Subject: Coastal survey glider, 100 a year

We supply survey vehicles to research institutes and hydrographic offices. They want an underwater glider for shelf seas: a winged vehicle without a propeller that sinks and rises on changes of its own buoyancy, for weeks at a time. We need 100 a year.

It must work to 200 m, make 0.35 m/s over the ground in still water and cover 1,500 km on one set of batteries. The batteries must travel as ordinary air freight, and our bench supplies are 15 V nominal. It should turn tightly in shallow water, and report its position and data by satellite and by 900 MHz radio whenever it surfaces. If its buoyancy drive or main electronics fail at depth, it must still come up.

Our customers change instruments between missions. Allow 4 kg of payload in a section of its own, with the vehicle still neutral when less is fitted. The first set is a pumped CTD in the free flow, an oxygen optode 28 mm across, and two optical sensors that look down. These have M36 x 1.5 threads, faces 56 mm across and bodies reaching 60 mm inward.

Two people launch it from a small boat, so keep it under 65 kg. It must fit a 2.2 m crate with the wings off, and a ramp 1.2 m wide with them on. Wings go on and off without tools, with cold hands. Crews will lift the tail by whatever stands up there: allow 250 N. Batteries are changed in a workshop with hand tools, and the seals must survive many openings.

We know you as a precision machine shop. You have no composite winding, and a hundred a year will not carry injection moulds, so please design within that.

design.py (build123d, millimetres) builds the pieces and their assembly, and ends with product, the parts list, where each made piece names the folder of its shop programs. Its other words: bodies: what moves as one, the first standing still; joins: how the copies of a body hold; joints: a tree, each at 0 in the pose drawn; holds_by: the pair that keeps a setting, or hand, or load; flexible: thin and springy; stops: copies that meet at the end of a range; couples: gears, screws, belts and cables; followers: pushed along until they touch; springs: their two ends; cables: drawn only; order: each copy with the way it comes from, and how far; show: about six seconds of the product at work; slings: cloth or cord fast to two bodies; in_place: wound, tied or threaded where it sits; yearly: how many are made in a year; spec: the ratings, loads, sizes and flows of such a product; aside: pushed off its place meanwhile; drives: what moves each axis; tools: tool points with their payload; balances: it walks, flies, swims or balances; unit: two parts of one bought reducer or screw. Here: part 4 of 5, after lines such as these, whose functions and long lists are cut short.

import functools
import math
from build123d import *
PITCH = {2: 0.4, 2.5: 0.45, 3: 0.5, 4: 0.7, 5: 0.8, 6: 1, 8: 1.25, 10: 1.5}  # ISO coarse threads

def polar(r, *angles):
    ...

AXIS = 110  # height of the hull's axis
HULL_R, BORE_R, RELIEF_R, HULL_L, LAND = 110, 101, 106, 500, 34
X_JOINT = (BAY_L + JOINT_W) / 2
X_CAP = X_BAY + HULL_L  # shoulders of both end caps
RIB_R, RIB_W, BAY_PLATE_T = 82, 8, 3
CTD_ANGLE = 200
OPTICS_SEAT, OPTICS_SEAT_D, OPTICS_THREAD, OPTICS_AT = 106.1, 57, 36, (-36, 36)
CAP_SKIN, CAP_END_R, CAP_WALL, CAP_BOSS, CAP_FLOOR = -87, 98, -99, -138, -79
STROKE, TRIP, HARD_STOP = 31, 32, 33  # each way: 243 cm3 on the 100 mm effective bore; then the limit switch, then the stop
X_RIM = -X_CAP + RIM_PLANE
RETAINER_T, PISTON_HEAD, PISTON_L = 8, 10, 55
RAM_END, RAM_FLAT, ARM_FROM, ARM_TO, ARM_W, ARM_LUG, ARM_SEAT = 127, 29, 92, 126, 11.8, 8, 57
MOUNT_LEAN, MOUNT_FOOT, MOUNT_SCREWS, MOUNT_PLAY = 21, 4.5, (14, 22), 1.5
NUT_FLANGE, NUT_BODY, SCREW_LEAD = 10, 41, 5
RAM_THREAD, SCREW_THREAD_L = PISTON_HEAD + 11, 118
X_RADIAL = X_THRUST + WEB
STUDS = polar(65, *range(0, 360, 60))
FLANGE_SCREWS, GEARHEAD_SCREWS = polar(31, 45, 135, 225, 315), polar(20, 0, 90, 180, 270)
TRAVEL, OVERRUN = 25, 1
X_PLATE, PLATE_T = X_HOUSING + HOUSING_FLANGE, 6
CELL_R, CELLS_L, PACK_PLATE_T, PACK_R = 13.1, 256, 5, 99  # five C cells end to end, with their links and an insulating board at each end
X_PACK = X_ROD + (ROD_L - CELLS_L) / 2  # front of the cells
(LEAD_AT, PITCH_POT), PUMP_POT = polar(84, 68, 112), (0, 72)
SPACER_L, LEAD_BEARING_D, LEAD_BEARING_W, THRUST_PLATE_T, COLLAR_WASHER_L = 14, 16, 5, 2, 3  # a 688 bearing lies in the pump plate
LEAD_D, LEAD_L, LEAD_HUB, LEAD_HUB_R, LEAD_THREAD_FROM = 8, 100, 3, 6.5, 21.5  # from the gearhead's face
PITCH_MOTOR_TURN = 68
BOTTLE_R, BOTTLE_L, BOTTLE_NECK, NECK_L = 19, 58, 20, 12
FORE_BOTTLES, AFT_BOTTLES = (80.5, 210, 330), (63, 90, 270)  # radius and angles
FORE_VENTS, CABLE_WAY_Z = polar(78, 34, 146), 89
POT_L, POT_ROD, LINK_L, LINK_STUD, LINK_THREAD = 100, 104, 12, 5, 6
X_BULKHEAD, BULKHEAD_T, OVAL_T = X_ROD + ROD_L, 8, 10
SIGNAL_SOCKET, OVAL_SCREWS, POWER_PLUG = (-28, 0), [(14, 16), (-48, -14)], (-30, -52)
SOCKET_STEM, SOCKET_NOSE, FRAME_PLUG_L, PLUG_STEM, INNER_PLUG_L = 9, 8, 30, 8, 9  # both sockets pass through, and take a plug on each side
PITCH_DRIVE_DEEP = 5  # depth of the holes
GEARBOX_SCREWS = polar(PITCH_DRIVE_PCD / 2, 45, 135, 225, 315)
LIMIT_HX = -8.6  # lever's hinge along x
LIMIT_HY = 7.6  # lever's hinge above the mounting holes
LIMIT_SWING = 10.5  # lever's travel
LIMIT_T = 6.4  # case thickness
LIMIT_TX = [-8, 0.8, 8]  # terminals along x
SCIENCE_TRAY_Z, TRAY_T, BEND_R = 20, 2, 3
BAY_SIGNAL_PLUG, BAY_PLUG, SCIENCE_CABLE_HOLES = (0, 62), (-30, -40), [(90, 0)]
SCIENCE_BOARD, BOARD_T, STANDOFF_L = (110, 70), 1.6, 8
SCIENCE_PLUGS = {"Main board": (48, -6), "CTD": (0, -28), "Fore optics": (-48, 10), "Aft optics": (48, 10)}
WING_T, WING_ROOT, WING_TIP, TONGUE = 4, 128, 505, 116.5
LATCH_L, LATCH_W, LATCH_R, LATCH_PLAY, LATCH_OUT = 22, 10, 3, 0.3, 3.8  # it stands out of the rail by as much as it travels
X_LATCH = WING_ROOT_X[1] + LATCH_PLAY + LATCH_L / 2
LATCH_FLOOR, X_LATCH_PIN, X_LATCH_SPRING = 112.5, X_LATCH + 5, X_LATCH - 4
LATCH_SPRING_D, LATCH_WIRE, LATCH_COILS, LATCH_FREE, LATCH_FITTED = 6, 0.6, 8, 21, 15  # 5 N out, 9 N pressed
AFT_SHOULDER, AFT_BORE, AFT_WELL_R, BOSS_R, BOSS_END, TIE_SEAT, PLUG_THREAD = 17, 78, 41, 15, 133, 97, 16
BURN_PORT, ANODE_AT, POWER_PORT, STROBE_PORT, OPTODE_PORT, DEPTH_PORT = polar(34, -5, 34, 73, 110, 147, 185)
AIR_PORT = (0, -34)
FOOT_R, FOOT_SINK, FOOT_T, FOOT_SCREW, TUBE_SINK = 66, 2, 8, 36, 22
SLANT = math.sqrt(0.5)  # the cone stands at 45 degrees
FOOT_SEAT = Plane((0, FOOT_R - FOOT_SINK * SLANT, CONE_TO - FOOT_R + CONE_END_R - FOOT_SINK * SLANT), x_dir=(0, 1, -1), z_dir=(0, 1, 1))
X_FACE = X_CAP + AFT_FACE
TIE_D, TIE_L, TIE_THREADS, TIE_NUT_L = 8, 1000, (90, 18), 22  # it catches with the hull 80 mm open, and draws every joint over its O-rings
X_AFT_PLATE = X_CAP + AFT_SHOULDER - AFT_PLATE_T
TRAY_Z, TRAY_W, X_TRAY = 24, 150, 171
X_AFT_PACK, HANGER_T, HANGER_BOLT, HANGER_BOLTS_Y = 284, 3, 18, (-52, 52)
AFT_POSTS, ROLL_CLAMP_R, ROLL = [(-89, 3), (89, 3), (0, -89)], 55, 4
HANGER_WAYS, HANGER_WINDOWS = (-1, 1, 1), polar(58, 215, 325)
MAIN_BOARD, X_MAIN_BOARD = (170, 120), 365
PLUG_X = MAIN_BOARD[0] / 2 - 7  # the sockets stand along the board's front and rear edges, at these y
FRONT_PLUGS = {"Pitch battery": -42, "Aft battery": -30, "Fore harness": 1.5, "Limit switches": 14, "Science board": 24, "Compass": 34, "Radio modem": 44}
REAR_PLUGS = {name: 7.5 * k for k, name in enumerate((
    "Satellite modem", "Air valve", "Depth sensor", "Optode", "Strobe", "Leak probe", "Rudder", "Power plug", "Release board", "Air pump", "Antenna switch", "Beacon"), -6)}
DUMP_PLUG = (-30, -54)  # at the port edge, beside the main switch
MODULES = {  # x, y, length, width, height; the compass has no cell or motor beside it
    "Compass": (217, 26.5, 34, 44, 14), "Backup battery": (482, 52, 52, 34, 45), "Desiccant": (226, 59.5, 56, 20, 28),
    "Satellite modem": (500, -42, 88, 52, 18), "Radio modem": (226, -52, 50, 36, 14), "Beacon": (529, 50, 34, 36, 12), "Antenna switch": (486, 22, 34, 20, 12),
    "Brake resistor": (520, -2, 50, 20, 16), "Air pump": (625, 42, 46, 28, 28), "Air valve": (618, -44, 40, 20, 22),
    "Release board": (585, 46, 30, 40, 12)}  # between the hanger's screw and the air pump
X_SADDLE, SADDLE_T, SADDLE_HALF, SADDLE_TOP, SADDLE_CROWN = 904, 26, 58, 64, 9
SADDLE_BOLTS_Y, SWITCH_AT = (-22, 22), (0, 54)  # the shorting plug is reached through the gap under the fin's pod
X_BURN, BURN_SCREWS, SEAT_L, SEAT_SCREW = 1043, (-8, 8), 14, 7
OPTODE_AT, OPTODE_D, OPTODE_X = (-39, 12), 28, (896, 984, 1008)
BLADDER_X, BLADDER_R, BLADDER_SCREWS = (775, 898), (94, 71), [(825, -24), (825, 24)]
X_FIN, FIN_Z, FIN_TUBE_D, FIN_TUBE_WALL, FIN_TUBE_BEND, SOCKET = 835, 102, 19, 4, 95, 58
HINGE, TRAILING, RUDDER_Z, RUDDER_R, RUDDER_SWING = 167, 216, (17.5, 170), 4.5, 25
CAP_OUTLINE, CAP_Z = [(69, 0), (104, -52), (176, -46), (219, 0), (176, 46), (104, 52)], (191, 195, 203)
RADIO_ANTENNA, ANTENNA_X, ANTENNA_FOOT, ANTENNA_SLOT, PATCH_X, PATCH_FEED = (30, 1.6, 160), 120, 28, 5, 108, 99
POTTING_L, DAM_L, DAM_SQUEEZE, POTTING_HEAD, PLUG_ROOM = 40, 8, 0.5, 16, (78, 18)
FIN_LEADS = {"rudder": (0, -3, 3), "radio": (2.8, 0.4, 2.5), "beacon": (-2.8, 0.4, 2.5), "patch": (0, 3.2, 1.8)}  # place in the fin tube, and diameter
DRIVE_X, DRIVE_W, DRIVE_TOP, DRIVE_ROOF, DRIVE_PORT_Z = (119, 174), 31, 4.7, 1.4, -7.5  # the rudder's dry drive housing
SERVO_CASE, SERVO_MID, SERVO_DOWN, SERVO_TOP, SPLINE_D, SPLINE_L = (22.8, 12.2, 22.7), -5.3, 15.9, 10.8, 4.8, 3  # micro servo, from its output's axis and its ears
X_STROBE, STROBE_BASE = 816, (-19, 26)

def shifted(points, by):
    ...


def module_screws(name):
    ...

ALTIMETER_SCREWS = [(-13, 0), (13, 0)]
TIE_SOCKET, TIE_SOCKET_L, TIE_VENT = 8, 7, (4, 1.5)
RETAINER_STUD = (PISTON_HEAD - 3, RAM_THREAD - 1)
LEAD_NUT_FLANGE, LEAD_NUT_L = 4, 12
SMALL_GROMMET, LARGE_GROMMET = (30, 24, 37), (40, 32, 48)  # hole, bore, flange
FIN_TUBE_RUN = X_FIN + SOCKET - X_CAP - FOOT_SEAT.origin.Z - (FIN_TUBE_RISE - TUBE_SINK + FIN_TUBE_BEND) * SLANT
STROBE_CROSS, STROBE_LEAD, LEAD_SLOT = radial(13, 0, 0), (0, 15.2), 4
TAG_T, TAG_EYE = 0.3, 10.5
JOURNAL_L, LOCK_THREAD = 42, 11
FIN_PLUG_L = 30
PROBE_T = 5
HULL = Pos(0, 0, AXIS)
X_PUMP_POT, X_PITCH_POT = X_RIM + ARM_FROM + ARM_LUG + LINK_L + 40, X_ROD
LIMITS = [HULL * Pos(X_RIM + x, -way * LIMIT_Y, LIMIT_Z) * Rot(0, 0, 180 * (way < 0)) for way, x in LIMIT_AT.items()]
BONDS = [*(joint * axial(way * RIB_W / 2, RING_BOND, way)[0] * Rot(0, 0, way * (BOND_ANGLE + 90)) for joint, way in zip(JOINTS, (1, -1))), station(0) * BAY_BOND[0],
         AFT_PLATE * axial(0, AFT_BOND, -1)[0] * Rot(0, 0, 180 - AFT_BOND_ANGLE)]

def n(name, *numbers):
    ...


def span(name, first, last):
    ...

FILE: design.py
def made(name, material, finish, **more):
    return {name: {"folder": name.lower().replace(" ", "_"), "material": material, "finish": finish, **more}}


def unit(what, material, finish, grams, threads=None):
    return {"bought": what, "material": material, "finish": finish, "grams": grams, **({"threads": threads} if threads else {})}


def a4(size):
    return {"bought": size, "material": STAINLESS, "finish": "stainless steel"}


def thread(male, d, z0, z1, pitch=None, at=(0, 0)):
    return {"male": male, "d": d, "pitch": pitch or PITCH[d], "from": [*at, z0], "to": [*at, z1]}


def cased(name, what, finish, grams, case="ABS"):
    x, y = MODULES[name][:2]
    return {name: unit(what, case, finish, grams, [thread(False, 3, 0, 6, at=p) for p in shifted(module_screws(name), (-x, -y))])}


AFTWARD, FORWARD, UP, DOWN, PORT, STARBOARD = [1, 0, 0], [-1, 0, 0], [0, 0, 1], [0, 0, -1], [0, -1, 0], [0, 1, 0]
FOOT_OUT, FOOT_IN = [SLANT, 0, SLANT], [-SLANT, 0, -SLANT]


def outward(angle):
    return [0, *polar(1, angle)[0]]


def put(copies, way=None, travel=60):
    return {"put": copies, **({"from": way, "travel": travel} if way else {})}


def group(name, *steps):
    return {"group": name, "steps": list(steps)}


def hanger_steps(k, way):
    return put(n("Pack hanger", k)), put(n("Clinch nut", 3 + 2 * k, 4 + 2 * k), DOWN, 15), put(n("Skid", 7 + 2 * k, 8 + 2 * k), way, 40), put(n("Hanger skid screw", 2 * k - 1, 2 * k), way, 40)


def pairs(these, those, how):
    return [[a, b, how] for a, b in zip(these, those * len(these) if len(those) == 1 else those)]


def on_axis(x, y=0, z=0):
    return [x, y, AXIS + z]


def cable(d, finish, *points, start="hull"):
    """Points are (x, y, height over the hull's axis)."""
    steps = [(Vector(b) - Vector(a)).normalized() for a, b in zip(points, points[1:])]
    ways = [(a + b).normalized() for a, b in zip(steps[:1] + steps, steps + steps[-1:])]
    return {"d": d, "finish": finish, "through": [[start if k == 0 else "hull", on_axis(*p), list(w)] for k, (p, w) in enumerate(zip(points, ways))]}


def coil(x, y, r, z0, z1):
    """A flat turn of slack on a lead that runs forward through (x, y); it lies to starboard if r is positive."""
    return [(x - abs(r) * math.sin(k * math.pi / 4), y + r * (1 - math.cos(k * math.pi / 4)), z0 + (z1 - z0) * k / 8) for k in range(9)]


def turns(x, y, r, a0, a1, z0, z1):
    """Flat turns of slack about (x, y), from one angle to another."""
    count = abs(a1 - a0) // 45
    return [(*shifted(polar(r, a0 + (a1 - a0) * k / count), (x, y))[0], z0 + (z1 - z0) * k / count) for k in range(count + 1)]


def spiral(y, z, r, a0, a1, x0, x1):
    """Turns of slack that wind along the hull."""
    return [(x, u, v) for u, v, x in turns(y, z, r, a0, a1, x0, x1)]


def on_wall(x, angle, r=92):
    return x, *polar(r, angle)[0]


def off_axis(place, *point):
    """A point of a piece, as the cables give it."""
    return tuple((HULL.inverse() * place * Pos(*point)).position)


def to_fin_plug(lead):
    """A turn of slack, by which the plug comes out of the cone; then down through the tray and the aft plate's slot."""
    y, z, _ = FIN_LEADS[lead]
    return [(535, y, 60 + z), *coil(560, y, -22, 50 + z, 60 + z)[::-1], (580, y, 43 + z), (602, y, 32 + z), (620, y, 19 + z), (640, y, 14 + z), (660, y, 16 + z), on_fin_tube(lead, -TUBE_SINK - FIN_PLUG_L)]


def on_fin_tube(lead, s):
    """A lead's place, s out from the fin's foot."""
    y, z, _ = FIN_LEADS[lead]
    return X_CAP + FOOT_SEAT.origin.Z + (s - z) * SLANT, y, FOOT_SEAT.origin.Y + (s + z) * SLANT


def through_fin_tube(lead, *in_fin):
    """From the plug to the socket's floor, and on through points in the fin."""
    y, z, _ = FIN_LEADS[lead]
    straight = [on_fin_tube(lead, s) for s in (10 - TUBE_SINK, 0)]
    bend = [(X_FIN + SOCKET - FIN_TUBE_RUN + u, y, FIN_Z - FIN_TUBE_BEND + w) for u, w in polar(FIN_TUBE_BEND + z, 135, 120, 105, 90)]
    return [*straight, *bend, (X_STROBE, y, FIN_Z + z), *[(X_FIN + u, v, FIN_Z + w) for u, v, w in ((20, y, z), (SOCKET - 4, y, z), *in_fin)]]


def plug(name):
    """Where a lead leaves its plug on a board."""
    if name in SCIENCE_PLUGS:
        return *SCIENCE_PLUGS[name], SCIENCE_TRAY_Z + STANDOFF_L + BOARD_T + 7
    x, y = DUMP_PLUG if name == "Brake resistor" else (PLUG_X, REAR_PLUGS[name]) if name in REAR_PLUGS else (-PLUG_X, FRONT_PLUGS[name])
    return X_MAIN_BOARD + x, y, TRAY_Z + STANDOFF_L + BOARD_T + 7


def to_aft_cap(name, lane, window, port):
    """From the main board's rear edge, down through the tray and an aft window, to a stem in the cap."""
    x, y, _ = plug(name)
    return [plug(name), (x + 18, (y + lane) / 2, 56), (520, lane, 52), (570, lane, 41), (600, lane, 33), (618, lane, 15), (640, *window), (X_AFT_PLATE + 12, *window), (X_FACE - 36, *port), (X_FACE - 22, *port)]


def to_module(name):
    (x, at, _, _, height), (start, y, _) = MODULES[name], plug(name)
    return cable(3, "black rubber", plug(name), ((3 * start + x) / 4, (y + at) / 2, 62), ((start + 3 * x) / 4, at * 0.9, 64), (x, at, TRAY_Z + TRAY_T + height))


ALU, SHEET, STAINLESS, BRONZE, ACETAL = "aluminium 6061-T6", "aluminium 5052-H32", "stainless steel 316", "phosphor bronze", "acetal (POM)"
YELLOW, BLACK, BRIGHT, STEEL, COAX = "#f6c614 paint", "black anodised", "aluminium", "stainless steel", "#b07a4a rubber"
BALL_SCREW = "ball screw and nut 20 x 5, thread 118 long, 15.2 kN dynamic, 38 kN static"
THRUST_BEARING = "thrust ball bearing 51202, 15 x 32 x 12"
PUMP_DRIVE = "brushed DC gear motor 15 V 90 W with planetary gearhead 186:1, 52 mm, 15 N m at 34 rpm, and spring-applied brake 0.4 N m"
PITCH_DRIVE = "planetary gear motor 28 mm, 12 V, 220 rpm, 0.2 N m"
RUDDER_DRIVE = "micro servo 5 V, 22.8 x 12.2, metal gears, with its own potentiometer, 0.18 N m at stall"
POT = "linear potentiometer 5k, 75 mm stroke, barrel M12 x 1"
CTD_UNIT, OPTODE, STROBE_UNIT = "pumped glider CTD sensor 12 V 0.2 W, 350 m", f"oxygen optode 12 V 0.1 W, {OPTODE_D} mm", "recovery strobe 12 V 1 W with pressure dome and 10 mm spigot"
MICROSWITCH = "subminiature microswitch with lever, roller, 20 x 10, 5 A, solder"
POWER_CONNECTOR = "latching feed-through power connector, 2 pins, 15 A, with a plug on each side"
TRIM = {"Fore": 65, "Aft": 77}  # grams of shot a bottle: floats level and neutral in sea water, with piston and pack at mid stroke
STEM = [thread(True, 10, 0, -22, 1)]
X_SOCKET = X_BULKHEAD + BULKHEAD_T + OVAL_T
SIGNAL_FRONT, SIGNAL_REAR, FORK = (X_SOCKET - SOCKET_STEM - FRAME_PLUG_L, *SIGNAL_SOCKET), (X_SOCKET + 44, *SIGNAL_SOCKET), (-296, 0, 36)  # at FORK the fore frame's trunk parts into its leads
X_INNER_PLUG, BAY_SIGNALS = X_JOINT + RIB_W / 2 + BAY_PLATE_T - PLUG_STEM - INNER_PLUG_L, (X_JOINT - 2, *BAY_SIGNAL_PLUG)
BAY_TAIL = [(108, -54, 66), *turns(94, -26, 14, 0, 270, 76, 68), (110, -30, 63), (X_JOINT - 2, -11, 62)]  # slack, to plug the bay's own leads with its plate held off
TAGS = [off_axis(p, TAG_EYE, 0, TAG_T) for p in BONDS]
LATCH_SIDES = ((1, "starboard", 1), (2, "port", -1))
BALLAST = n("Fore ballast bottle", 1, 2) + n("Aft ballast bottle", 1, 2)

product = {
    "name": "Slocum G2 ocean glider",
    "yearly": 100,
    "pieces": {
        **made("Hull tube", ALU, YELLOW, inside="dark grey paint"), **made("Bay tube", ALU, BLACK), **made("Joint ring", ALU, BLACK),

        **made("Front cap", ALU, BLACK, threads=[thread(False, 6, CAP_FLOOR, CAP_FLOOR - 12, at=p) for p in STUDS]), **made("Aft cap", ALU, BLACK), **made("Nose dome", "ASA", "black plastic"), **made("Altimeter bracket", STAINLESS, STEEL),
        **made("Tie rod", STAINLESS, STEEL, threads=[thread(True, 8, 0, TIE_THREADS[0]), thread(True, 8, TIE_L, TIE_L - TIE_THREADS[1])]),
        **made("Tie nut", BRONZE, "bronze", threads=[thread(False, 8, 0, TIE_NUT_L - TIE_SOCKET_L)]),
        **made("Retainer", ALU, BLACK, threads=[thread(True, 10, *RETAINER_STUD)]), **made("Piston", ALU, BRIGHT), **made("Guide ring", ACETAL, "white plastic"),
        **made("Ram", ALU, BRIGHT, threads=[thread(False, 10, PISTON_HEAD, RAM_THREAD)]), **made("Pump cylinder", ALU, BLACK), **made("Limit mount", "PA12", "white plastic"),
        **made("Guide arm", "brass C360", "brass", threads=[{"male": False, "d": 4, "pitch": PITCH[4], "from": [ARM_FROM, PUMP_POT[1], 0], "to": [ARM_FROM + ARM_LUG, PUMP_POT[1], 0]}]),
        **made("Thrust collar", "stainless steel 420", STEEL), **made("Bearing housing", ALU, BRIGHT), **made("Coupling", "stainless steel 420", STEEL), **made("Motor flange", ALU, BRIGHT),
        **made("Pump plate", ALU, BRIGHT, threads=[thread(False, 12, 0, PLATE_T, 1, p) for p in (PUMP_POT, PITCH_POT)]), **made("Guide rod", ALU, BLACK), **made("Stop sleeve", ALU, BRIGHT), **made("Pack bush", ACETAL, "white plastic"),
        **made("Skid", ACETAL, "white plastic"), **made("Bottle clip", "PA12", "white plastic"), **made("Pitch spacer", ALU, BRIGHT),
        **made("Lead screw", "stainless steel 303", STEEL, threads=[thread(True, LEAD_D, LEAD_THREAD_FROM, LEAD_L)]),
        **made("Lead nut", ACETAL, "white plastic", threads=[thread(False, LEAD_D, -LEAD_NUT_FLANGE, LEAD_NUT_L)]),
        **made("Thrust plate", SHEET, BRIGHT), **made("Pitch pack plate", ALU, BRIGHT, threads=[thread(False, 4, 0, PACK_PLATE_T, at=PITCH_POT)]), **made("Pack post", ALU, BRIGHT), **made("Bulkhead", ALU, BLACK),
        **made("Oval plate", ALU, BRIGHT, threads=[thread(False, TIE_D, 0, OVAL_T)]),
        **made("Bay plate", SHEET, BLACK), **made("Weight bar", STAINLESS, STEEL), **made("Science tray", SHEET, BRIGHT), **made("Science board", "FR4", "green plastic"), **made("Main board", "FR4", "green plastic"),
        **made("Wing rail", ALU, BLACK), **made("Wing", "phenolic laminate", YELLOW), **made("Wing latch", "PA12", "white plastic"),
        **made("Aft plate", ALU, BRIGHT), **made("Electronics tray", SHEET, BRIGHT), **made("Tray stay starboard", SHEET, BRIGHT), **made("Tray stay port", SHEET, BRIGHT),
        **made("Pack hanger", SHEET, BRIGHT), **made("Pivot bush", BRONZE, "bronze"), **made("Aft pack plate", ALU, BRIGHT),
        **made("Tail tray", STAINLESS, STEEL), **made("Tail boom", ALU, BLACK), **made("Tail saddle", ALU, BLACK), **made("Key tube", STAINLESS, STEEL), **made("Weight tube", STAINLESS, STEEL),
        **made("Spring seat", ACETAL, "black plastic"), **made("Ejector spring", "stainless steel 304", STEEL), **made("Drop weight", STAINLESS, STEEL), **made("Release pin", ACETAL, "black plastic"),
        **made("Cowl", "HDPE", "#f6c614 plastic", flexible=True),
        **made("Fin tube", STAINLESS, STEEL), **made("Foot sleeve", STAINLESS, STEEL), **made("Fin foot", STAINLESS, STEEL), **made("Strobe base", ALU, BLACK),
        **made("Fin", "PA12", YELLOW), **made("Antenna base", "PA12", YELLOW), **made("Antenna cap", "PA12", YELLOW), **made("Rudder", "PA12", YELLOW), **made("Pod cover", ACETAL, "#e9d7a4 plastic"),
        **made("Rudder stock", STAINLESS, STEEL), **made("Drive rotor", ALU, BRIGHT), **made("Magnet lid", STAINLESS, STEEL), **made("Drive housing", "titanium grade 2", "grey steel"),

        "Hull seal": unit("O-ring 192 x 3.5, stretched into its groove", "rubber NBR", "black rubber", 7.1), "Foot seal": {"bought": "ORING 21x2", "material": "rubber NBR"},
        "CTD seal": {"bought": "ORING 9.5x1.5", "material": "rubber NBR"}, "Potting": unit("epoxy potting compound", "epoxy", "black plastic", 46), "Tube potting": unit("epoxy potting compound, slow cure", "epoxy", "black plastic", 4),
        "Potting dam": unit("multi-hole sealing insert 12 x 8, four holes", "silicone", "grey rubber", 0.8), "Rotor washer": unit("PTFE thrust washer 3.2 x 7 x 0.5", "PTFE", "white plastic", 0.03),
        "Strobe ring": {"bought": "ORING 18.5x5", "material": "silicone", "finish": "#d8442c rubber"},
        "Plug seal": {"bought": "ORING 16x1.5", "material": "rubber NBR"}, "Pod seal": unit("O-ring 35 x 1.5, stretched into its oval groove", "rubber NBR", "black rubber", 0.25), "Stock washer": {"bought": "NYLON M3"},
        "Collar washer": unit("spacer ring 8 x 10 x 3, stainless steel", STAINLESS, STEEL, 0.65), "Lead bearing inner ring": {"bought": "BEARING 688"}, "Lead bearing outer ring": {"bought": "BEARING 688"},
        **{f"{size} grommet": unit(f"rubber grommet for a {hole} mm hole, {hole} x {bore}, 2 mm panel", "rubber", "black rubber", grams) | {"flexible": True}
           for size, (hole, bore, _), grams in (("Small", SMALL_GROMMET, 4.2), ("Large", LARGE_GROMMET, 7))},
        "Vacuum plug": unit("screw plug M16x1.5 for an O-ring, head 22, stainless steel, hexagon socket 8", STAINLESS, STEEL, 29, [thread(True, PLUG_THREAD, 0, -12, 1.5)]),
        "Diaphragm": unit("rolling diaphragm 104 x 96 with beaded rim, fabric-reinforced nitrile, 25 bar", "fabric and rubber NBR", "black rubber", 28),
        "Ball screw": unit(BALL_SCREW, "bearing steel", "bright steel", 350, [thread(True, 20, 0, -SCREW_THREAD_L, SCREW_LEAD), thread(True, 15, JOURNAL_L, JOURNAL_L - LOCK_THREAD, 1)]),
        "Ball nut": unit(BALL_SCREW, "bearing steel", "grey steel", 338, [thread(False, 20, -NUT_BODY, NUT_FLANGE, SCREW_LEAD)]),
        "Thrust shaft washer": unit(THRUST_BEARING, "bearing steel 100Cr6", "ground steel", 17.5), "Thrust balls": unit(THRUST_BEARING, "bearing steel 100Cr6", "bright steel", 11.5),
        "Thrust housing washer": unit(THRUST_BEARING, "bearing steel 100Cr6", "ground steel", 17),
        "Bearing inner ring": {"bought": "BEARING 6002"}, "Bearing outer ring": {"bought": "BEARING 6002"},
        "Lock nut": unit("bearing lock nut KM2 M15x1, self-locking", "steel C45", "steel", 10, [thread(False, 15, 0, 5, 1)]),
        "Key": unit("parallel key DIN6885 A 4 x 4 x 16, steel C45", "steel C45", "bright steel", 1.9),
        "Pump gearhead": unit(PUMP_DRIVE, "steel", "steel", 770, [thread(False, 5, 0, 11, at=p) for p in GEARHEAD_SCREWS]), "Pump shaft": unit(PUMP_DRIVE, "steel C45", "steel", 34),
        "Pump motor": unit(PUMP_DRIVE, "steel and copper", "black paint", 480), "Pump brake": unit(PUMP_DRIVE, "steel and copper", "zinc steel", 200),
        "Pitch gearhead": unit(PITCH_DRIVE, "steel and zinc", "steel", 70.2, [thread(False, 3, 0, -PITCH_DRIVE_DEEP, at=p) for p in GEARBOX_SCREWS]),
        "Pitch motor": unit(PITCH_DRIVE, "zinc steel", "grey zinc steel", 85), "Pitch shaft": unit(PITCH_DRIVE, "steel C45", "steel", 5.3),
        "Rudder motor": unit(RUDDER_DRIVE, "plastics, steel and copper", "black plastic", 12.7), "Rudder shaft": unit(RUDDER_DRIVE, "brass", "brass", 0.7, [thread(False, 2, SERVO_TOP + SPLINE_L, SERVO_TOP + SPLINE_L - 4)]),
        "Limit switch": unit(MICROSWITCH, "pbt", "black plastic", 1.3), "Limit lever": unit(MICROSWITCH, "stainless steel 301", STEEL, 0.25), "Limit terminals": unit(MICROSWITCH, "brass", "silver-plated", 0.28),
        "Potentiometer": unit(POT, "aluminium and plastics", "blue paint", 28, [thread(True, 12, 0, POT_L, 1)]), "Potentiometer rod": unit(POT, STAINLESS, STEEL, 10, [thread(True, 4, 0, 11)]),
        "Floating joint": unit("floating joint M4, 0.5 mm offset", STAINLESS, STEEL, 6, [thread(True, 4, 0, -LINK_STUD), thread(False, 4, LINK_L, LINK_L - LINK_THREAD - 1)]),
        "Pitch battery": unit("alkaline battery pack 15 V 94 Ah, 12 fused strings of 10 C cells with diodes", "alkaline cells", "#1f5fae plastic", 8000),
        "Aft battery": unit("alkaline battery pack 15 V 86 Ah, 11 fused strings of 10 C cells with diodes", "alkaline cells", "#1f5fae plastic", 7330),
        **{f"{end} ballast bottle": unit(f"wide-neck bottle 60 ml with {shot} g of stainless steel shot", "HDPE", "white plastic", 12 + shot, [thread(True, BOTTLE_NECK, BOTTLE_L, BOTTLE_L + NECK_L, 2)]) for end, shot in TRIM.items()},
        "Bottle cap": unit("screw cap 20 mm", "PP", "white plastic", 3, [thread(False, BOTTLE_NECK, 0, 10.5, 2)]),
        "Altimeter": unit("altimeter 170 kHz, 15 V, analogue output, potted", "polyurethane", "black rubber", 110, [thread(False, 4, 0, 8, at=p) for p in ALTIMETER_SCREWS]),
        "Anode": unit("zinc anode 20 x 22 with M6 stud", "zinc", "zinc", 50, [thread(True, 6, 0, -7)]),
        "Wet connector": unit("underwater bulkhead connector M10 x 1 with its plug, 4 pins, 300 bar", "bronze and neoprene", "brass", 28, STEM),
        "Power plug": unit("underwater connector M10 x 1 on a lead, with shorting plug, the on switch, 300 bar", "bronze and neoprene", "black rubber", 32, STEM),
        "Fin plug": unit("circular connector 18 mm, 3 pins and 3 coaxial contacts, with its plug", "PA6-GF30 and brass", "black plastic", 14),
        "Depth sensor": unit("pressure transducer 0 to 35 bar, 5 V, M10 x 1", "titanium", STEEL, 18, STEM),
        "Air fitting": unit("bulkhead hose fitting M10 x 1 for 6 mm hose", "naval brass", "brass", 24, STEM),
        "Signal socket": unit("circular feed-through connector M20, 15 signal pins and 2 of 13 A, with its rear plug", "PA6-GF30", "black plastic", 18, [thread(True, 20, 0, -SOCKET_STEM, 1.5), thread(True, 16, -SOCKET_STEM, -SOCKET_STEM - SOCKET_NOSE, 0.75)]),
        "Frame plug": unit("circular plug with coupling ring M16 x 0.75, 15 signal pins and 2 of 13 A", "PA6-GF30", "black plastic", 9, [thread(False, 16, 0, SOCKET_NOSE, 0.75)]),
        "Harness plug": unit(POWER_CONNECTOR, "PA6", "white plastic", 8), "Inner plug": unit(POWER_CONNECTOR, "PA6", "white plastic", 2),
        "Signal plug": unit("latching feed-through connector, 24 pins, 8 A, with plugs on both sides", "PA6", "white plastic", 14),
        "Bond tag": unit("solder tag M3, straight", "brass, tinned", "tinned", 0.105),
        "Leak probe": unit("leak sensor, two gold contacts", "FR4", "green plastic", 2),
        "Optical sensor": unit("fluorescence and backscatter sensor 12 V 0.5 W, M36 x 1.5 with face seal", ACETAL, "black plastic", 130, [thread(True, OPTICS_THREAD, 0, -10, 1.5)]),
        "CTD body": unit(CTD_UNIT, "titanium and acetal", "black plastic", 420), "CTD intake": unit(CTD_UNIT, "titanium", "#d9dcd8 plastic", 90), "CTD pump": unit(CTD_UNIT, "titanium", STEEL, 110),
        "Optode body": unit(OPTODE, "titanium and epoxy", "#3f7fd6 plastic", 105), "Optode head": unit(OPTODE, "titanium and acetal", "black plastic", 23), "Foil screw": unit(OPTODE, "titanium", STEEL, 0.05),
        "Strobe lamp": unit(STROBE_UNIT, "aluminium", "chrome", 17), "Strobe dome": unit(STROBE_UNIT, "PC", "clear", 13),
        "Burn wire release": unit("galvanic burn wire release 9 to 15 V", "epoxy and Inconel", "black plastic", 6),
        "Air bladder": unit("air bladder 1.4 litres, welded coated fabric, with two M4 inserts", "TPU", "black rubber", 70, [thread(False, 4, 0, -7, at=p) for p in BLADDER_SCREWS]),
        "Radio antenna": unit("printed dipole antennas 900 and 401 MHz on one board, two feeds", "FR4", "green plastic", 14), "Patch antenna": unit("ceramic patch antenna, GPS and Iridium, 25 x 25", "ceramic", "beige plastic", 9),
        **cased("Compass", "tilt-compensated compass module 5 V 0.1 W", "black plastic", 30), **cased("Backup battery", "alkaline battery pack 15 V 1.2 Ah, 10 AAA cells, fused, in a closed plastic case, with lead and plug", "#1f5fae plastic", 140),
        **cased("Desiccant", "desiccant cartridge", "white plastic", 35), **cased("Release board", "watchdog timer with fused burn wire switch, 9 to 15 V, 0.1 mA waiting, in a closed plastic case", "black plastic", 15), **cased("Satellite modem", "Iridium modem 5 V 4 W, logic-level serial port", BRIGHT, 140, BRIGHT),
        **cased("Radio modem", "900 MHz radio modem 12 V 3 W, logic-level serial port", BRIGHT, 60, BRIGHT), **cased("Beacon", "GPS receiver and Argos beacon 5 V 1 W, which sends by itself once powered", BRIGHT, 30, BRIGHT),
        **cased("Antenna switch", "coaxial antenna switch 5 V, for GPS and Iridium", BRIGHT, 15, BRIGHT), **cased("Brake resistor", "aluminium-clad resistor 8.2 ohm 50 W, with leads", "brass", 30, BRIGHT),
        **cased("Air pump", "diaphragm air pump 12 V 3 W", "black plastic", 70), **cased("Air valve", "latching solenoid valve 3/2, 12 V 1 W", "zinc steel", 35),
        "Magnet": {"bought": "MAGNET 6x4"},  # grade N52; poles alternate round each ring
        "Latch spring": unit(f"compression spring, wire {LATCH_WIRE}, outer {LATCH_SPRING_D}, free length {LATCH_FREE}, {LATCH_COILS} active coils, 0.9 N/mm", STAINLESS, STEEL, 0.38),
        "Clinch nut": {"bought": "CLINCH M4"}, "Standoff": {"bought": "STANDOFF M3x8"},
        "Pump stud": a4("ROD M6x210"), "Stud washer": a4("ISO7089 M6"), "Stud nut": a4("ISO7040 M6"),  # drawn to 4 kN each: the sea's 16 kN does not lift the cylinder off its seat
        "Hull dowel": a4("ISO2338 3x12"), "Pump dowel": a4("ISO2338 4x24"), "Stock pin": a4("ISO2338 2.5x8"), "Lead lock nut": a4("ISO4035 M8"),
        "Potentiometer nut": a4("ISO4035 M12x1"), "Rod lock nut": a4("ISO4035 M4"), "Hook pin": a4("ISO2338 4x20"), "Rudder pin": a4("ISO2338 3x40"),
        "Nut screw": a4("ISO4762 M6x20"), "Rod screw": a4("ISO4762 M6x20"), "Gearhead screw": a4("ISO4762 M5x20"), "Rail screw": a4("ISO4762 M5x20"), "CTD screw": a4("ISO4762 M5x16"),
        "Oval plate screw": a4("ISO4762 M5x16"), "Foot screw": a4("ISO4762 M5x16"), "Aft plate screw": a4("ISO4762 M5x12"), "Tail tray screw": a4("ISO4762 M5x10"),
        "Arm screw": a4("ISO4762 M4x35"), "Flange screw": a4("ISO4762 M4x16"), "Boom screw": a4("ISO4762 M4x12"), "Drive screw": a4("ISO4762 M3x12"), "Bracket screw": a4("ISO4762 M4x8"),
        "Pitch motor screw": a4("ISO4762 M3x25"), "Lead nut screw": a4("ISO4762 M3x8"), "Post screw": a4("ISO10642 M4x12"), "Clip screw": a4("ISO10642 M4x10"),
        "Saddle screw": a4("ISO7380 M5x12"), "Tray screw": a4("ISO7380 M4x10"), "Stay screw": a4("ISO7380 M4x8"), "Roll clamp screw": a4("ISO7380 M4x8"), "Roll clamp washer": a4("ISO7089 M4"), "Bar screw": a4("ISO7380 M6x12"),
        "Dome screw": a4("ISO10642 M4x10"), "Cowl screw": a4("ISO7380 M4x8"), "Seat screw": a4("ISO7380 M4x12"), "Altimeter screw": a4("ISO7380 M4x8"), "Bay plate screw": a4("ISO7380 M4x8"),
        "Hanger screw": a4("ISO7380 M4x8"), "Bladder screw": a4("ISO7380 M4x8"), "Probe screw": a4("ISO7380 M3x8"), "Release screw": a4("ISO7380 M3x8"),
        "Plug screw": a4("ISO7380 M3x6"), "Board screw": a4("ISO7380 M3x6"), "Module screw": a4("ISO7380 M3x6"), "Skid screw": a4("ISO7380 M3x10"), "Hanger skid screw": a4("ISO7380 M3x8"),
        "Bond screw": a4("ISO7380 M3x6"), "Mount screw": a4("ISO7380 M3x8"), "Limit screw": a4("TAPPING 2.2x13"), "Lamp screw": a4("ISO4026 M5x12"),
        "Set screw": a4("ISO4026 M5x8"), "Coupling screw": a4("ISO4026 M4x5"), "Hub screw": a4("ISO4026 M3x4"),
        "Rudder motor screw": a4("ISO7045 M2x8"), "Cover screw": a4("TAPPING 2.2x13"),
    },
    "bodies": {
        "hull": n("Bay tube"),
        "piston": n("Piston") + n("Retainer") + n("Guide ring") + n("Ram") + n("Ball nut") + span("Nut screw", 1, 6) + n("Guide arm") + n("Arm screw", 1, 2) + n("Floating joint", 1) + n("Potentiometer rod", 1) + n("Rod lock nut", 1),
        "pump screw": n("Ball screw") + n("Thrust collar") + n("Thrust shaft washer") + n("Thrust balls") + n("Bearing inner ring") + n("Lock nut") + n("Key", 1, 2) + n("Coupling") + n("Coupling screw") + n("Pump shaft"),
        "pitch pack": n("Pitch battery") + n("Pitch pack plate", 1, 2) + span("Pack bush", 1, 4) + span("Pack post", 1, 3) + span("Post screw", 1, 6) + n("Lead nut") + n("Lead nut screw", 1, 2) + n("Floating joint", 2) + n("Potentiometer rod", 2) + n("Rod lock nut", 2),
        "pitch screw": n("Lead screw") + n("Hub screw") + n("Pitch shaft") + n("Lead bearing inner ring") + n("Collar washer") + n("Lead lock nut"),
        "aft pack": n("Aft battery") + n("Aft pack plate", 1, 2) + span("Pack post", 4, 6) + span("Post screw", 7, 12) + n("Roll clamp screw", 1, 2) + n("Roll clamp washer", 1, 2),
        "starboard latch": n("Wing latch", 1), "port latch": n("Wing latch", 2), "fore limit": n("Limit lever", 1), "aft limit": n("Limit lever", 2),
        "rudder": n("Rudder") + n("Rudder stock") + n("Stock pin") + n("Magnet lid") + n("Drive rotor") + span("Magnet", 1, 12) + n("Rotor washer") + n("Rudder shaft"),  # only the magnets tie the rotor to the stock, which lags by up to 4 degrees
    },
    "joins": [
        ["Guide ring-1", "Piston-1", "snap"], ["Bearing outer ring-1", "Bearing housing-1", "press"],
        ["Tie nut-1", "Tie rod-1", "glue"], ["Retainer-1", "Ram-1", "glue"], ["Coupling screw-1", "Coupling-1", "glue"], ["Hub screw-1", "Lead screw-1", "glue"], ["Lead lock nut-1", "Lead screw-1", "glue"],  # thread lock
        *pairs(span("Set screw", 1, 4), n("Tail saddle") * 3 + n("Strobe base"), "glue"), ["Lamp screw-1", "Strobe base-1", "glue"],  # thread lock
        *pairs(span("Pack bush", 1, 4), n("Pitch pack plate", 1, 1, 2, 2), "snap"), *pairs(BALLAST, span("Bottle clip", 1, 4), "snap"),
        *pairs(n("Pivot bush", 1, 2), n("Pack hanger", 1, 2), "press"), *pairs(span("Hook pin", 1, 6), n("Wing rail", 1, 1, 1, 2, 2, 2), "press"),
        *pairs(span("Hull dowel", 1, 6), n("Front cap") + n("Joint ring", 1, 1, 2, 2) + n("Aft cap"), "press"), ["Pump dowel-1", "Bearing housing-1", "press"],
        *pairs(span("Clinch nut", 1, 18), n("Science tray") * 4 + n("Pack hanger", 1, 1, 2, 2, 3, 3) + n("Electronics tray") * 4 + n("Tray stay starboard") * 2 + n("Tray stay port") * 2, "press"),
        *pairs(span("Standoff", 1, 8), n("Science tray") * 4 + n("Electronics tray") * 4, "press"),
        *pairs(n("Strobe ring", 1, 2), n("Fin tube"), "press"),  # stretched over the tube
        ["Foot sleeve-1", "Fin tube-1", "weld"], ["Fin foot-1", "Foot sleeve-1", "weld"], ["Magnet lid-1", "Rudder stock-1", "glue"],
        ["Potting dam-1", "Fin tube-1", "press"], ["Tube potting-1", "Fin tube-1", "glue"],
        ["Fin-1", "Fin tube-1", "glue"], ["Fin plug-1", "Fin tube-1", "glue"], ["Potting-1", "Fin-1", "glue"], ["Radio antenna-1", "Potting-1", "glue"], ["Rudder pin-1", "Fin-1", "glue"],
        ["Antenna base-1", "Fin-1", "glue"], ["Antenna cap-1", "Antenna base-1", "glue"], ["Patch antenna-1", "Antenna base-1", "glue"],
        ["Stock pin-1", "Rudder stock-1", "press"], *pairs(span("Magnet", 1, 12), n("Rudder stock") * 6 + n("Drive rotor") * 6, "glue"),
    ],
    "slings": [["Diaphragm-1", "hull", "piston"]],  # clamped watertight to both, it rolls rather than folds
    "joints": [
        # The two slides are given between their hard stops; the controller keeps the piston 2 mm inside them, and the pack 1 mm
        {"name": "buoyancy", "type": "slide", "on": "hull", "moves": "piston", "at": on_axis(X_RIM), "axis": AFTWARD, "range": [-HARD_STOP, HARD_STOP]},
        {"name": "pump screw", "type": "hinge", "on": "hull", "moves": "pump screw", "at": on_axis(X_RADIAL), "axis": AFTWARD},
        {"name": "pitch", "type": "slide", "on": "hull", "moves": "pitch pack", "at": on_axis(X_PACK + CELLS_L / 2), "axis": AFTWARD, "range": [-TRAVEL - OVERRUN, TRAVEL + OVERRUN]},
        {"name": "pitch screw", "type": "hinge", "on": "hull", "moves": "pitch screw", "at": on_axis(X_PLATE, *LEAD_AT), "axis": AFTWARD},
        {"name": "rudder", "type": "hinge", "on": "hull", "moves": "rudder", "at": on_axis(X_FIN + HINGE, 0, FIN_Z + RUDDER_Z[0]), "axis": UP, "range": [-RUDDER_SWING, RUDDER_SWING]},
        {"name": "roll trim", "type": "hinge", "on": "hull", "moves": "aft pack", "at": on_axis(X_AFT_PACK), "axis": AFTWARD, "range": [-ROLL, ROLL], "holds_by": ["Roll clamp washer-1", "Pack hanger-1"]},
        *[{"name": f"{side} latch", "type": "slide", "on": "hull", "moves": f"{side} latch", "at": on_axis(X_LATCH, way * WING_ROOT), "axis": [0, -way, 0], "range": [0, LATCH_OUT]} for _, side, way in LATCH_SIDES],
        *[{"name": f"{end} limit", "type": "hinge", "on": "hull", "moves": f"{end} limit", "at": list((p * Pos(LIMIT_HX, LIMIT_HY, LIMIT_T / 2)).position), "axis": DOWN, "range": [0, LIMIT_SWING]} for end, p in zip(("fore", "aft"), LIMITS)],
    ],
    "followers": [{"joint": f"{end} limit", "between": [f"Limit lever-{k}", "Guide arm-1"], "toward": -1} for k, end in enumerate(("fore", "aft"), 1)],
    "springs": [{"copy": f"Latch spring-{k}", "from": ["hull", on_axis(X_LATCH_SPRING, way * LATCH_FLOOR)], "to": [f"{side} latch", on_axis(X_LATCH_SPRING, way * (LATCH_FLOOR + LATCH_FITTED))]} for k, side, way in LATCH_SIDES],
    "stops": [
        {"joint": "buoyancy", "at": -HARD_STOP, "between": ["Retainer-1", "Front cap-1"]}, {"joint": "buoyancy", "at": HARD_STOP, "between": ["Ram-1", "Ball screw-1"]},
        {"joint": "pitch", "at": -TRAVEL - OVERRUN, "between": ["Pack bush-1", "Stop sleeve-1"]}, {"joint": "pitch", "at": TRAVEL + OVERRUN, "between": ["Pack bush-3", "Stop sleeve-4"]},
        *[{"joint": f"{side} latch", "at": at, "between": n("Wing latch", k) + other} for k, side, _ in LATCH_SIDES for at, other in ((0, n("Hook pin", 3 * k)), (LATCH_OUT, n("Wing rail", k)))],
        *[{"joint": "roll trim", "at": at, "between": ["Roll clamp screw-1", "Pack hanger-1"]} for at in (-ROLL, ROLL)],
    ],
    "couples": [
        {"follows": "pump screw", "drive": "buoyancy", "ratio": -360 / SCREW_LEAD, "between": ["Ball screw-1", "Ball nut-1"], "unit": True},
        {"follows": "pitch screw", "drive": "pitch", "ratio": -360 / PITCH[LEAD_D], "between": ["Lead screw-1", "Lead nut-1"]},
    ],
    "drives": [
        # 15 N m on a 5 mm lead at 90%: 17 kN, against 16 kN of sea and vacuum at 200 m. The bridge holds the motor's current to 7.4 A, or 21 kN
        {"joint": "buoyancy", "by": ["Pump gearhead-1", "Pump shaft-1"], "rated": 17000, "peak": 21000, "speed": 2.8, "brake": True},
        {"joint": "pitch", "by": ["Pitch gearhead-1", "Pitch shaft-1"], "rated": 100, "peak": 200, "speed": 4.5},
        # The magnets slip at 0.11 N m, four times what the flow and friction ask, and so spare the gears a knock
        {"joint": "rudder", "by": ["Rudder motor-1", "Rudder shaft-1"], "rated": 0.06, "peak": 0.11, "speed": 60},
    ],
    "tools": [{"on": "Bay tube-1", "at": on_axis(0), "payload_kg": 4}],  # 0.9 kg is fitted, and the five bars give way to 3.3 kg more
    "balances": True,
    # Supply: pitch and aft battery, 15 V, 10 A peak, through fuse and diodes to the main board; backup battery, 15 V, to the release board alone.
    # Rails on the main board: 15 V switched, 8 A (pump, brake); 12 V, 3 A (pitch, air system, radio modem, sensors, science board); 5 V, 2 A (logic, rudder, Iridium, beacon).
    # Stop: the shorting plug at the tail closes the main switch of the 15 V rail; pulling it cuts every drive and sets the brake.
    # Pump motor 6 A: MOSFET H bridge with shunt, cut off pulse by pulse at 7.4 A, fore harness. Brake 0.4 A: low-side switch, fore harness. Pitch motor 0.7 A: H bridge, fore harness.
    # Limit switches, normally closed: gates in the pump's bridge and brake, fore harness. Brake resistor 2.1 A: chopper on the 15 V rail, from 17.3 V.
    # Both potentiometers, fore and bay leak probes and altimeter: analogue inputs, fore harness. Science board: a serial line. Each board logs to a microSD card.
    # Rudder servo 0.7 A: pulse output, fin plug. Latching air valve: H bridge. Air pump: low-side switch. Burn wire: fused high-side switch on the release board.
    # Release board: armed at launch, it burns the wire on the main board's order, or when the main board's pulse, which comes by optocoupler, stays out for one minute.
    # An hour later it feeds the beacon, through a fuse and the main board.
    # Radios, beacon, altimeter, optode, strobe, rudder servo and science board each have a high-side switch and a fuse, and are on only while in use.
    # Depth sensor, aft leak probe: analogue inputs. Vacuum sensor: on the main board. Compass, modems, beacon: logic-level serial lines. Optode: RS-232. CTD and optical sensors: science board.
    # Bond: bay tube and both rings, by bare threads, a green lead and the aft plate, to the aft cap and its anode. The front cap has its own.
    # Antennas: the radio modem and the Argos beacon each feed a dipole; Iridium and GPS share the patch through the antenna switch.
    "cables": [
        # At both hull joints and at the bulkhead the leads end in plugs, with slack to draw the sections 100 mm apart
        cable(7, "black rubber", plug("Fore harness"), (270, 1, 64), (246, -1, 78), *coil(205, -2, -24, 79, 70), (180, -1, 64), (X_JOINT + 20, *BAY_SIGNAL_PLUG)),  # fore harness, across the aft joint
        cable(2, "orange rubber", plug("Limit switches"), (282, 11, 55), (270, 6, 64), (246, 4, 78), *coil(205, 3, -29, 79, 70), (180, 4, 64), (X_JOINT + 20, 5, 62)),  # limit switches, taped to the fore harness
        cable(7, "black rubber", BAY_SIGNALS, (114, -1, 60), (98, -3, 45), (89, -4, 22), (72, -8, 4), (40, -18, 0), (0, -28, -2), (-34, -30, -4), *spiral(-14, -30, 22, 90, -225, -52, -92), (-106, -28, -3), SIGNAL_REAR),  # through the bay, and across the fore joint
        cable(7, "black rubber", SIGNAL_FRONT, (-216, -25, 6), *spiral(0, 2, 22, 135, -225, -226, -258), (-266, -4, 28), (-280, 0, 35), FORK),  # the fore frame's trunk, coiled in the pack's hollow
        cable(4, "red rubber", FORK, (-316, -4, 35), (-336, -8, 30), (-348, -9, 18)),  # pump motor
        cable(3, "blue rubber", FORK, (-308, 4, 33), (-315, 8, 27), (-316, 10, 19)),  # brake
        cable(3, "green rubber", FORK, (-330, 0, 44), (-380, 0, 58), (-440, 0, 70), (X_PUMP_POT + POT_L, *PUMP_POT)),  # pump potentiometer
        cable(3, "red rubber", FORK, (-330, 3, 50), (-380, 5, 80), (-440, 5, CABLE_WAY_Z), (-560, 5, CABLE_WAY_Z), (-621, 9, 86), (-637, 20, 82), (-633, 30, 79), (X_PLATE - SPACER_L - 67, *LEAD_AT)),  # pitch motor
        cable(3, "green rubber", FORK, (-330, -3, 50), (-380, -5, 80), (-440, -5, CABLE_WAY_Z), (-560, -5, CABLE_WAY_Z), (-634, -9, 85), (-653, -20, 81), (-649, -30, 78), (X_PITCH_POT - POT_L, *PITCH_POT)),  # pitch potentiometer
        cable(2, "orange rubber", FORK, (-330, 5, 48), (-380, 8, 78), (-440, 9, CABLE_WAY_Z), (-560, 9, CABLE_WAY_Z), (-615, 12, 87), (-640, 28, 83), (-652, 41, 73), (-661, 39, 66), off_axis(LIMITS[0], LIMIT_TX[1], -8, LIMIT_T / 2)),  # fore limit switch
        cable(2, "orange rubber", FORK, (-330, -2, 46), (-380, -2, 76), (-440, -2, CABLE_WAY_Z - 3), (-550, -2, CABLE_WAY_Z - 2.5), (-570, -20, 88), (-586, -41, 81), (-600, -41, 68), off_axis(LIMITS[1], LIMIT_TX[1], -8, LIMIT_T / 2)),  # aft limit switch
        cable(3, "grey rubber", FORK, (-330, 0, 52), (-380, 0, 83), (-440, 0, CABLE_WAY_Z + 1), (-580, 0, CABLE_WAY_Z + 1), (-660, -3, 87), (-684, -40, 68), (-692, -78, 0), (-692, -44, -66), (-704, -6, -73), (-X_CAP + CAP_WALL + 22, 0, -72)),  # altimeter, dry side
        cable(4, "black rubber", (-X_CAP + CAP_WALL - 24, 0, -72), (-785, 0, -68), (-797, 0, -52), (-803, 0, -32)),  # altimeter, wet side
        cable(2, "white rubber", FORK, (-330, -5, 48), (-380, -8, 78), (-440, -9, CABLE_WAY_Z), (-560, -9, CABLE_WAY_Z), (-660, -12, 88), (-690, -48, 70), (-700, -83, 0), (-704, -60, -58), (-714, -38, -75), (-X_CAP + CAP_FLOOR + 3, -28, -78)),  # fore leak probe
        cable(2, "white rubber", (-X_JOINT + RIB_W / 2 + PROBE_T, -6, -85), on_wall(-112, 258, 88), on_wall(-80, 240), on_wall(0, 235), on_wall(80, 230), *[on_wall(104, a, 88) for a in (205, 175, 145)], *BAY_TAIL),  # bay leak probe, along the wall
        cable(2, "green rubber", TAGS[0], on_wall(-118, 302, 88), on_wall(-90, 305), on_wall(0, 305), on_wall(56, 303), on_wall(71, 297, 91), TAGS[2]),  # bond, fore ring to bay tube
        cable(2, "green rubber", TAGS[2], on_wall(82, 292, 90), on_wall(110, 297, 88), TAGS[1]),  # bond, bay tube to aft ring
        cable(2, "green rubber", TAGS[1], on_wall(118, 290, 88), *[on_wall(108, a, 88) for a in (265, 235, 205, 175, 145)], *BAY_TAIL),  # bond, to the signal plug
        cable(2, "green rubber", (X_JOINT + 20, -12, 62), (168, -22, 58), (185, -42, 52), *coil(222, -46, 18, 50, 46)[::-1], (260, -56, 52), (320, -65, 54), (460, -62, 54), (600, -46, 56), (642, -33, 53), TAGS[3]),  # bond, across the aft joint
        cable(5, "red rubber", (X_PACK + CELLS_L - 40, 13, -44), (-254, 12, -34), (-226, 8, -33), (-200, 16, -30), (-192, 36, -44), (-192, 24, -68), (-191, -4, -72), (-189, -18, -64), (X_BULKHEAD - INNER_PLUG_L / 2, POWER_PLUG[0] + 5, POWER_PLUG[1] - 5), start="pitch pack"),  # pitch battery, with slack
        cable(5, "red rubber", (X_BULKHEAD + 18, -21, -52), (-162, -6, -70), (-157, 22, -78), (-154, 52, -62), (-152, 62, -42), (-150, 52, -28), (-149, 39, -38)),  # power, across the fore joint
        cable(5, "red rubber", (-X_INNER_PLUG, 30, -40), (-90, 32, -36), (-30, 32, -26), *turns(20, 6, 24, 90, -225, -16, -32), (34, 30, -35), (70, -2, -36), (100, -26, -39), (X_INNER_PLUG, *BAY_PLUG)),  # power, through the bay
        cable(5, "red rubber", (X_JOINT + 16, -30, -34), (154, -40, -5), (158, -32, 30), (185, -27, 52), *coil(232, -29, -17, 64, 57)[::-1], (264, -38, 62), plug("Pitch battery")),  # power, across the aft joint
        cable(5, "red rubber", (X_AFT_PACK, *HANGER_WINDOWS[0]), (264, -47, -32), (239, -32, -10), (227, -17, 15), (229, -15, 38), (254, -20, 54), plug("Aft battery"), start="aft pack"),  # aft battery
        cable(4, "black rubber", plug("Science board"), (262, 18, 56), *coil(195, 10, -15, 57, 52), (170, 10, 55), (X_JOINT + 20, 10, 62)),  # science board, across the aft joint
        cable(4, "black rubber", (X_JOINT - 2, 9, 62), (114, 10, 64), *coil(96, 12, 15, 66, 60), (72, 6, 58), (54, -3, 52), plug("Main board")),  # in the bay
        # The sensors' leads rise along the wall, and are coiled above the tray: they are plugged with the tray drawn 240 mm out
        cable(3, "grey rubber", on_wall(0, CTD_ANGLE, HULL_R - 22), (0, -82, -18), (0, -86, 8), (0, -78, 40), (0, -56, 62), *turns(-20, -28, 20, 0, 630, 68, 58), (-4, -41, 52), plug("CTD")),  # CTD
        *[cable(3, "grey rubber", (x, 16, -54), (x, 45, -58), *[on_wall(x, a, 90) for a in (-36, -12, 12, 34)], (x, 52, 67), *turns(x - 20, 26, 20, 0, -630, 70, 58), (x - 5, 40, 56), ((x + plug(name)[0]) / 2, 23, 50), plug(name))
          for name, x in zip(("Fore optics", "Aft optics"), OPTICS_AT)],  # optical sensors
        *[to_module(name) for name in MODULES if name not in ("Desiccant", "Backup battery", "Beacon", "Release board")],
        cable(3, "black rubber", plug("Beacon"), (448, 33, 54), (470, 28, 59), (505, 31, 59), (524, 44, 52), (529, 50, 38)),  # beacon
        cable(3, "black rubber", (508, 60, 48), (525, 61, 46), (550, 62, 42), (570, 60, 34)),  # backup battery to the release board
        cable(3, "black rubber", plug("Release board"), (461, 13, 56), (520, 11, 52), (550, 22, 44), (570, 34, 34)),  # main board's pulse to the release board
        cable(3, "black rubber", (588, 26, 33), *to_aft_cap("Release board", 13, (42, -10), BURN_PORT)[4:]), cable(3, "black rubber", *to_aft_cap("Power plug", 7.5, (36, 4), POWER_PORT)),
        cable(3, "black rubber", *to_aft_cap("Strobe", -6, (-36, 6), STROBE_PORT)), cable(3, "black rubber", *to_aft_cap("Optode", -9, (-42, 2), OPTODE_PORT)), cable(3, "black rubber", *to_aft_cap("Depth sensor", -12, (-44, -8), DEPTH_PORT)),
        cable(2, "white rubber", *to_aft_cap("Leak probe", -4, (0, 0), (0, 0))[:5], (614, -9, 14), (630, -26, -26), (646, -36, -56), (X_AFT_PLATE - PROBE_T, -37, -77)),  # aft leak probe
        cable(3, "black rubber", plug("Rudder"), (461, 0, 57), *to_fin_plug("rudder")),  # rudder servo
        cable(2.5, COAX, (251, -56, 33), (266, -58, 44), (300, -58, 58), (440, -56, 58), (495, -22, 61), *to_fin_plug("radio")),  # radio modem
        cable(2.5, COAX, (520, 38, 38), (514, 30, 52), (516, 10, 61), *to_fin_plug("beacon")),  # Argos
        cable(1.8, COAX, (478, 20, 38), (486, 14, 54), (510, 4, 64), *to_fin_plug("patch")),  # antenna switch
        cable(2.5, COAX, (490, -16, 35), (490, 0, 34), (490, 12, 32)), cable(2.5, COAX, (528, 32, 33), (520, 21, 33), (503, 20, 32)),  # Iridium and GPS to the antenna switch

        cable(3, "black rubber", *through_fin_tube("rudder", (PLUG_ROOM[0], 0, -3), (87, -4, -4), (92, -4, -13), (86, -1, -21), (80, 2, -14), (86, 1, DRIVE_PORT_Z), (DRIVE_X[0] - 24, 0, DRIVE_PORT_Z))),  # rudder servo, with slack to lower its housing
        cable(2.5, COAX, *through_fin_tube("radio", (64, 1.2, 2), (71, 0, 11), (88, 0, 28), (ANTENNA_X - 15, 0, 40))),  # 900 MHz dipole
        cable(2.5, COAX, *through_fin_tube("beacon", (63, -1.2, 3), (68, 0, 14), (86, 0, 40), (ANTENNA_X - 15, 0, 60))),  # 401 MHz dipole
        cable(1.8, COAX, *through_fin_tube("patch", (61, 0, 5), (65, 0, 20), (80, 0, 90), (PATCH_FEED - 1, 0, 180), (PATCH_FEED, 0, CAP_Z[1]))),  # patch antenna
        cable(3, "black rubber", (X_FIN + DRIVE_X[0] + 22, 0, FIN_Z + DRIVE_PORT_Z), (X_FIN + HINGE + SERVO_MID - SERVO_CASE[0] / 2, 0, FIN_Z + DRIVE_PORT_Z - 0.5)),  # in the drive housing
        cable(5, "clear", (630, 28, 36), (634, 0, 34), (630, -34, 36)),  # air hose, pump to valve
        cable(5, "clear", (604, -34, 38), (607, -14, 37), (611, -8, 24), (616, -12, 10), (630, -30, -10), (662, -38, -14), (690, -12, -30), (X_FACE - 22, *AIR_PORT)),  # air hose, valve to cap
        cable(6, "black rubber", (X_FACE + 20, *AIR_PORT), (BLADDER_X[0] - 8, *AIR_PORT)),  # air hose to the bladder
        cable(6, "black rubber", (X_FACE + 24, *OPTODE_PORT), (785, -32, 22), (815, -42, 48), (845, -40, 38), (872, -37, 16), (OPTODE_X[0], *OPTODE_AT)),  # optode, looped under the cowl
        cable(3, "black rubber", (X_FACE + 24, *STROBE_PORT), (780, -8, 38), (805, 12, 58), (X_STROBE, STROBE_LEAD[1], 86), (X_STROBE, STROBE_LEAD[1], 110), (X_STROBE, STROBE_LEAD[1], FIN_Z + STROBE_BASE[1])),  # strobe
        cable(3, "black rubber", (X_FACE + 24, *BURN_PORT), (790, 32, 8), (825, 6, 40), (865, -20, 54), (X_SADDLE, -24, 56), (932, -24, 56), (970, -18, 47), (1000, -17, 39), (X_BURN - 13, -18, 32)),  # burn wire
        cable(4, "black rubber", (X_FACE + 24, *POWER_PORT), (790, 16, 38), (830, 20, 50), (875, 4, 54), (X_SADDLE + 4, *SWITCH_AT)),  # shorting plug
    ],
    "order": [
        group("piston", put(n("Ram")), put(n("Ball screw") + n("Ball nut"), AFTWARD, 140), put(span("Nut screw", 1, 6), AFTWARD, 120),
              group("piston head", put(n("Piston")), put(n("Guide ring"), AFTWARD, 20)), put(["@piston head"], FORWARD), put(n("Diaphragm"), FORWARD, 40), put(n("Retainer"), FORWARD, 40)),
        group("pump drive", put(n("Pump gearhead") + n("Pump shaft") + n("Pump motor") + n("Pump brake")), put(n("Key", 2), UP), put(n("Motor flange"), FORWARD), put(span("Gearhead screw", 1, 4), FORWARD)),
        group("pitch drive", put(n("Pitch gearhead") + n("Pitch motor") + n("Pitch shaft")), put(n("Pitch spacer"), AFTWARD, 30), put(n("Lead screw"), AFTWARD, 30)),
        group("fore frame", put(n("Pump plate")), put(span("Skid", 1, 4), AFTWARD, 20), put(span("Skid screw", 1, 4), AFTWARD, 30), put(n("Bottle clip", 1, 2), FORWARD, 20), put(span("Clip screw", 1, 4), FORWARD, 90),
              put(["@pitch drive"], FORWARD, 100), put(n("Lead bearing inner ring") + n("Lead bearing outer ring"), AFTWARD, 100), put(n("Thrust plate"), AFTWARD, 100), put(span("Pitch motor screw", 1, 4), AFTWARD, 120),
              put(n("Collar washer"), AFTWARD, 100), put(n("Lead lock nut"), AFTWARD, 100), put(n("Hub screw"), outward(PITCH_MOTOR_TURN), 30),
              put(n("Potentiometer", 2) + n("Potentiometer rod", 2), FORWARD, 140), put(n("Potentiometer nut", 2), FORWARD, 100), put(n("Rod lock nut", 2), AFTWARD, 20),
              put(n("Stop sleeve", 1, 2), AFTWARD, 20), put(n("Guide rod", 1, 2), AFTWARD, 20), put(n("Rod screw", 1, 2), FORWARD, 110)),
        *[group(f"bottle {k}", put([bottle]), put(n("Bottle cap", k), FORWARD, 20)) for k, bottle in enumerate(BALLAST, 1)],
        group("pitch pack", group("front plate", put(n("Pitch pack plate", 1)), put(n("Pack bush", 1, 2) + n("Lead nut") + n("Floating joint", 2), FORWARD, 30), put(n("Lead nut screw", 1, 2), FORWARD, 30)),
              group("rear plate", put(n("Pitch pack plate", 2)), put(n("Pack bush", 3, 4), AFTWARD, 30)),
              put(["@front plate"]), put(span("Pack post", 1, 3), AFTWARD, 30), put(span("Post screw", 1, 3), FORWARD, 30), put(n("Pitch battery"), AFTWARD, 270), put(["@rear plate"], AFTWARD, 30), put(span("Post screw", 4, 6), AFTWARD, 30)),
        group("bulkhead", put(n("Bulkhead")), put(n("Oval plate") + n("Harness plug", 1) + span("Skid", 5, 8), AFTWARD, 30),
              put(n("Oval plate screw", 1, 2) + n("Plug screw", 1, 2) + span("Skid screw", 5, 8), AFTWARD, 40), put(n("Signal socket"), AFTWARD, 40),
              put(n("Frame plug") + n("Inner plug", 1), FORWARD, 30)),  # the leads' slack lets it be plugged in the hand
        *[group(f"limit {k}", put(n("Limit mount", k)), put(n("Limit switch", k) + n("Limit lever", k) + n("Limit terminals", k), UP, 20), put(n("Limit screw", 2 * k - 1, 2 * k), UP, 30)) for k in (1, 2)],
        group("cylinder", put(n("Pump cylinder")), put(["@limit 1"], UP, 20), put(n("Mount screw", 1, 2), outward(90 - MOUNT_LEAN), 30)),
        put(n("Front cap")), put(n("Hull dowel", 1), AFTWARD, 40), put(n("Hull seal", 1), AFTWARD, 40), put(n("Hull seal", 2), AFTWARD, 40), put(n("Wet connector", 1) + n("Anode", 1), FORWARD, 80),
        put(n("Leak probe", 1), AFTWARD, 120), put(n("Probe screw", 1), AFTWARD, 120),
        put(["@piston"], AFTWARD, 140), put(["@cylinder"], AFTWARD, 260), put(n("Guide arm"), UP, 10) | {"path": [[20, 0, 0], [0, 0, 100]]}, put(n("Arm screw", 1, 2), UP, 100), put(n("Floating joint", 1), AFTWARD, 170),
        put(["@limit 2"], AFTWARD, 90), put(n("Mount screw", 3, 4), outward(90 + MOUNT_LEAN), 60),
        put(n("Thrust collar"), AFTWARD, 80), put(n("Thrust shaft washer") + n("Thrust balls") + n("Thrust housing washer"), AFTWARD, 80),
        group("housing", put(n("Bearing housing")), put(n("Pump dowel"), AFTWARD, 90)), put(["@housing"], AFTWARD, 80),
        put(n("Bearing inner ring") + n("Bearing outer ring"), AFTWARD, 80), put(n("Lock nut"), AFTWARD, 80), {"put": n("Key", 1), "path": [[0, 0, 5], [60, 0, 0]]}, put(n("Coupling"), AFTWARD),
        put(["@pump drive"], AFTWARD), put(span("Flange screw", 1, 4), AFTWARD, 220), put(n("Coupling screw"), UP, 120), put(span("Pump stud", 1, 6), AFTWARD, 480),
        put(["@fore frame"], AFTWARD, 360), put(span("Stud washer", 1, 6), AFTWARD, 380), put(span("Stud nut", 1, 6), AFTWARD, 380),
        group("stroke sensor", put(n("Potentiometer", 1) + n("Potentiometer rod", 1)), put(n("Rod lock nut", 1), FORWARD, 20)), put(["@stroke sensor"], AFTWARD, 480), put(n("Potentiometer nut", 1), AFTWARD, 380),
        put(["@pitch pack"], AFTWARD, 340), put(n("Stop sleeve", 3, 4), AFTWARD, 30), put(["@bulkhead"], AFTWARD, 30), put(n("Rod screw", 3, 4), AFTWARD),
        *[put([f"@bottle {k}"], outward(a)) for k, a in enumerate(FORE_BOTTLES[1:], 1)], put(n("Hull tube", 1), AFTWARD, 540),

        group("bay", *[group(f"ring {k}", put(n("Joint ring", k)), put(n("Hull dowel", 2 * k), FORWARD, 40), put(n("Hull dowel", 2 * k + 1), AFTWARD, 40),
                             *[put(n("Hull seal", 4 * k + s), way, 30) for s, way in ((0, FORWARD), (2, AFTWARD), (-1, FORWARD), (1, AFTWARD))], put(n("Bond tag", k), inboard, 50), put(n("Bond screw", k), inboard, 50), *more)
                       for k, inboard, more in ((1, AFTWARD, [put(n("Leak probe", 3), AFTWARD, 50), put(n("Probe screw", 3), AFTWARD, 50)]), (2, FORWARD, []))],
              group("science tray", put(n("Science tray")), put(n("Clinch nut", 1, 2), AFTWARD, 15), put(n("Clinch nut", 3, 4), FORWARD, 15), put(span("Standoff", 1, 4), DOWN, 20), put(n("Small grommet", 1), DOWN, 10),
                    put(n("Science board"), UP, 30), put(span("Board screw", 1, 4), UP, 30), put(n("Bay plate", 1), FORWARD, 20), put(n("Bay plate screw", 5, 6) + n("Harness plug", 2), FORWARD, 30), put(n("Plug screw", 3, 4), FORWARD, 30),
                    put(n("Inner plug", 2), AFTWARD, 20), put(span("Weight bar", 1, 5), AFTWARD, 290), put(span("Bar screw", 1, 5), FORWARD, 30)),
              group("aft bay plate", put(n("Bay plate", 2)), put(n("Harness plug", 3) + n("Signal plug"), AFTWARD), put(span("Plug screw", 5, 8), AFTWARD), put(n("Inner plug", 3), FORWARD, 20)),
              group("CTD", put(n("CTD body") + n("CTD intake") + n("CTD pump")), put(n("CTD seal"), outward(CTD_ANGLE - 180), 25)),
              put(n("Bay tube")), put(n("Bond tag", 3), list(BONDS[2].z_axis.direction), 70), put(n("Bond screw", 3), list(BONDS[2].z_axis.direction), 70), put(n("Optical sensor", 1, 2), DOWN, 80),
              put(["@ring 1"], FORWARD, 40), put(["@ring 2"], AFTWARD, 40), put(["@CTD"], outward(CTD_ANGLE)), put(n("CTD screw", 1, 2), outward(CTD_ANGLE)),
              put(["@science tray"], FORWARD, 320), put(span("Bay plate screw", 1, 4), FORWARD),  # the sensors are plugged on its way in
              put(["@aft bay plate"], AFTWARD), put(span("Bay plate screw", 7, 12) + span("Bar screw", 6, 10), AFTWARD)),
        put(["@bay"], AFTWARD, 100),
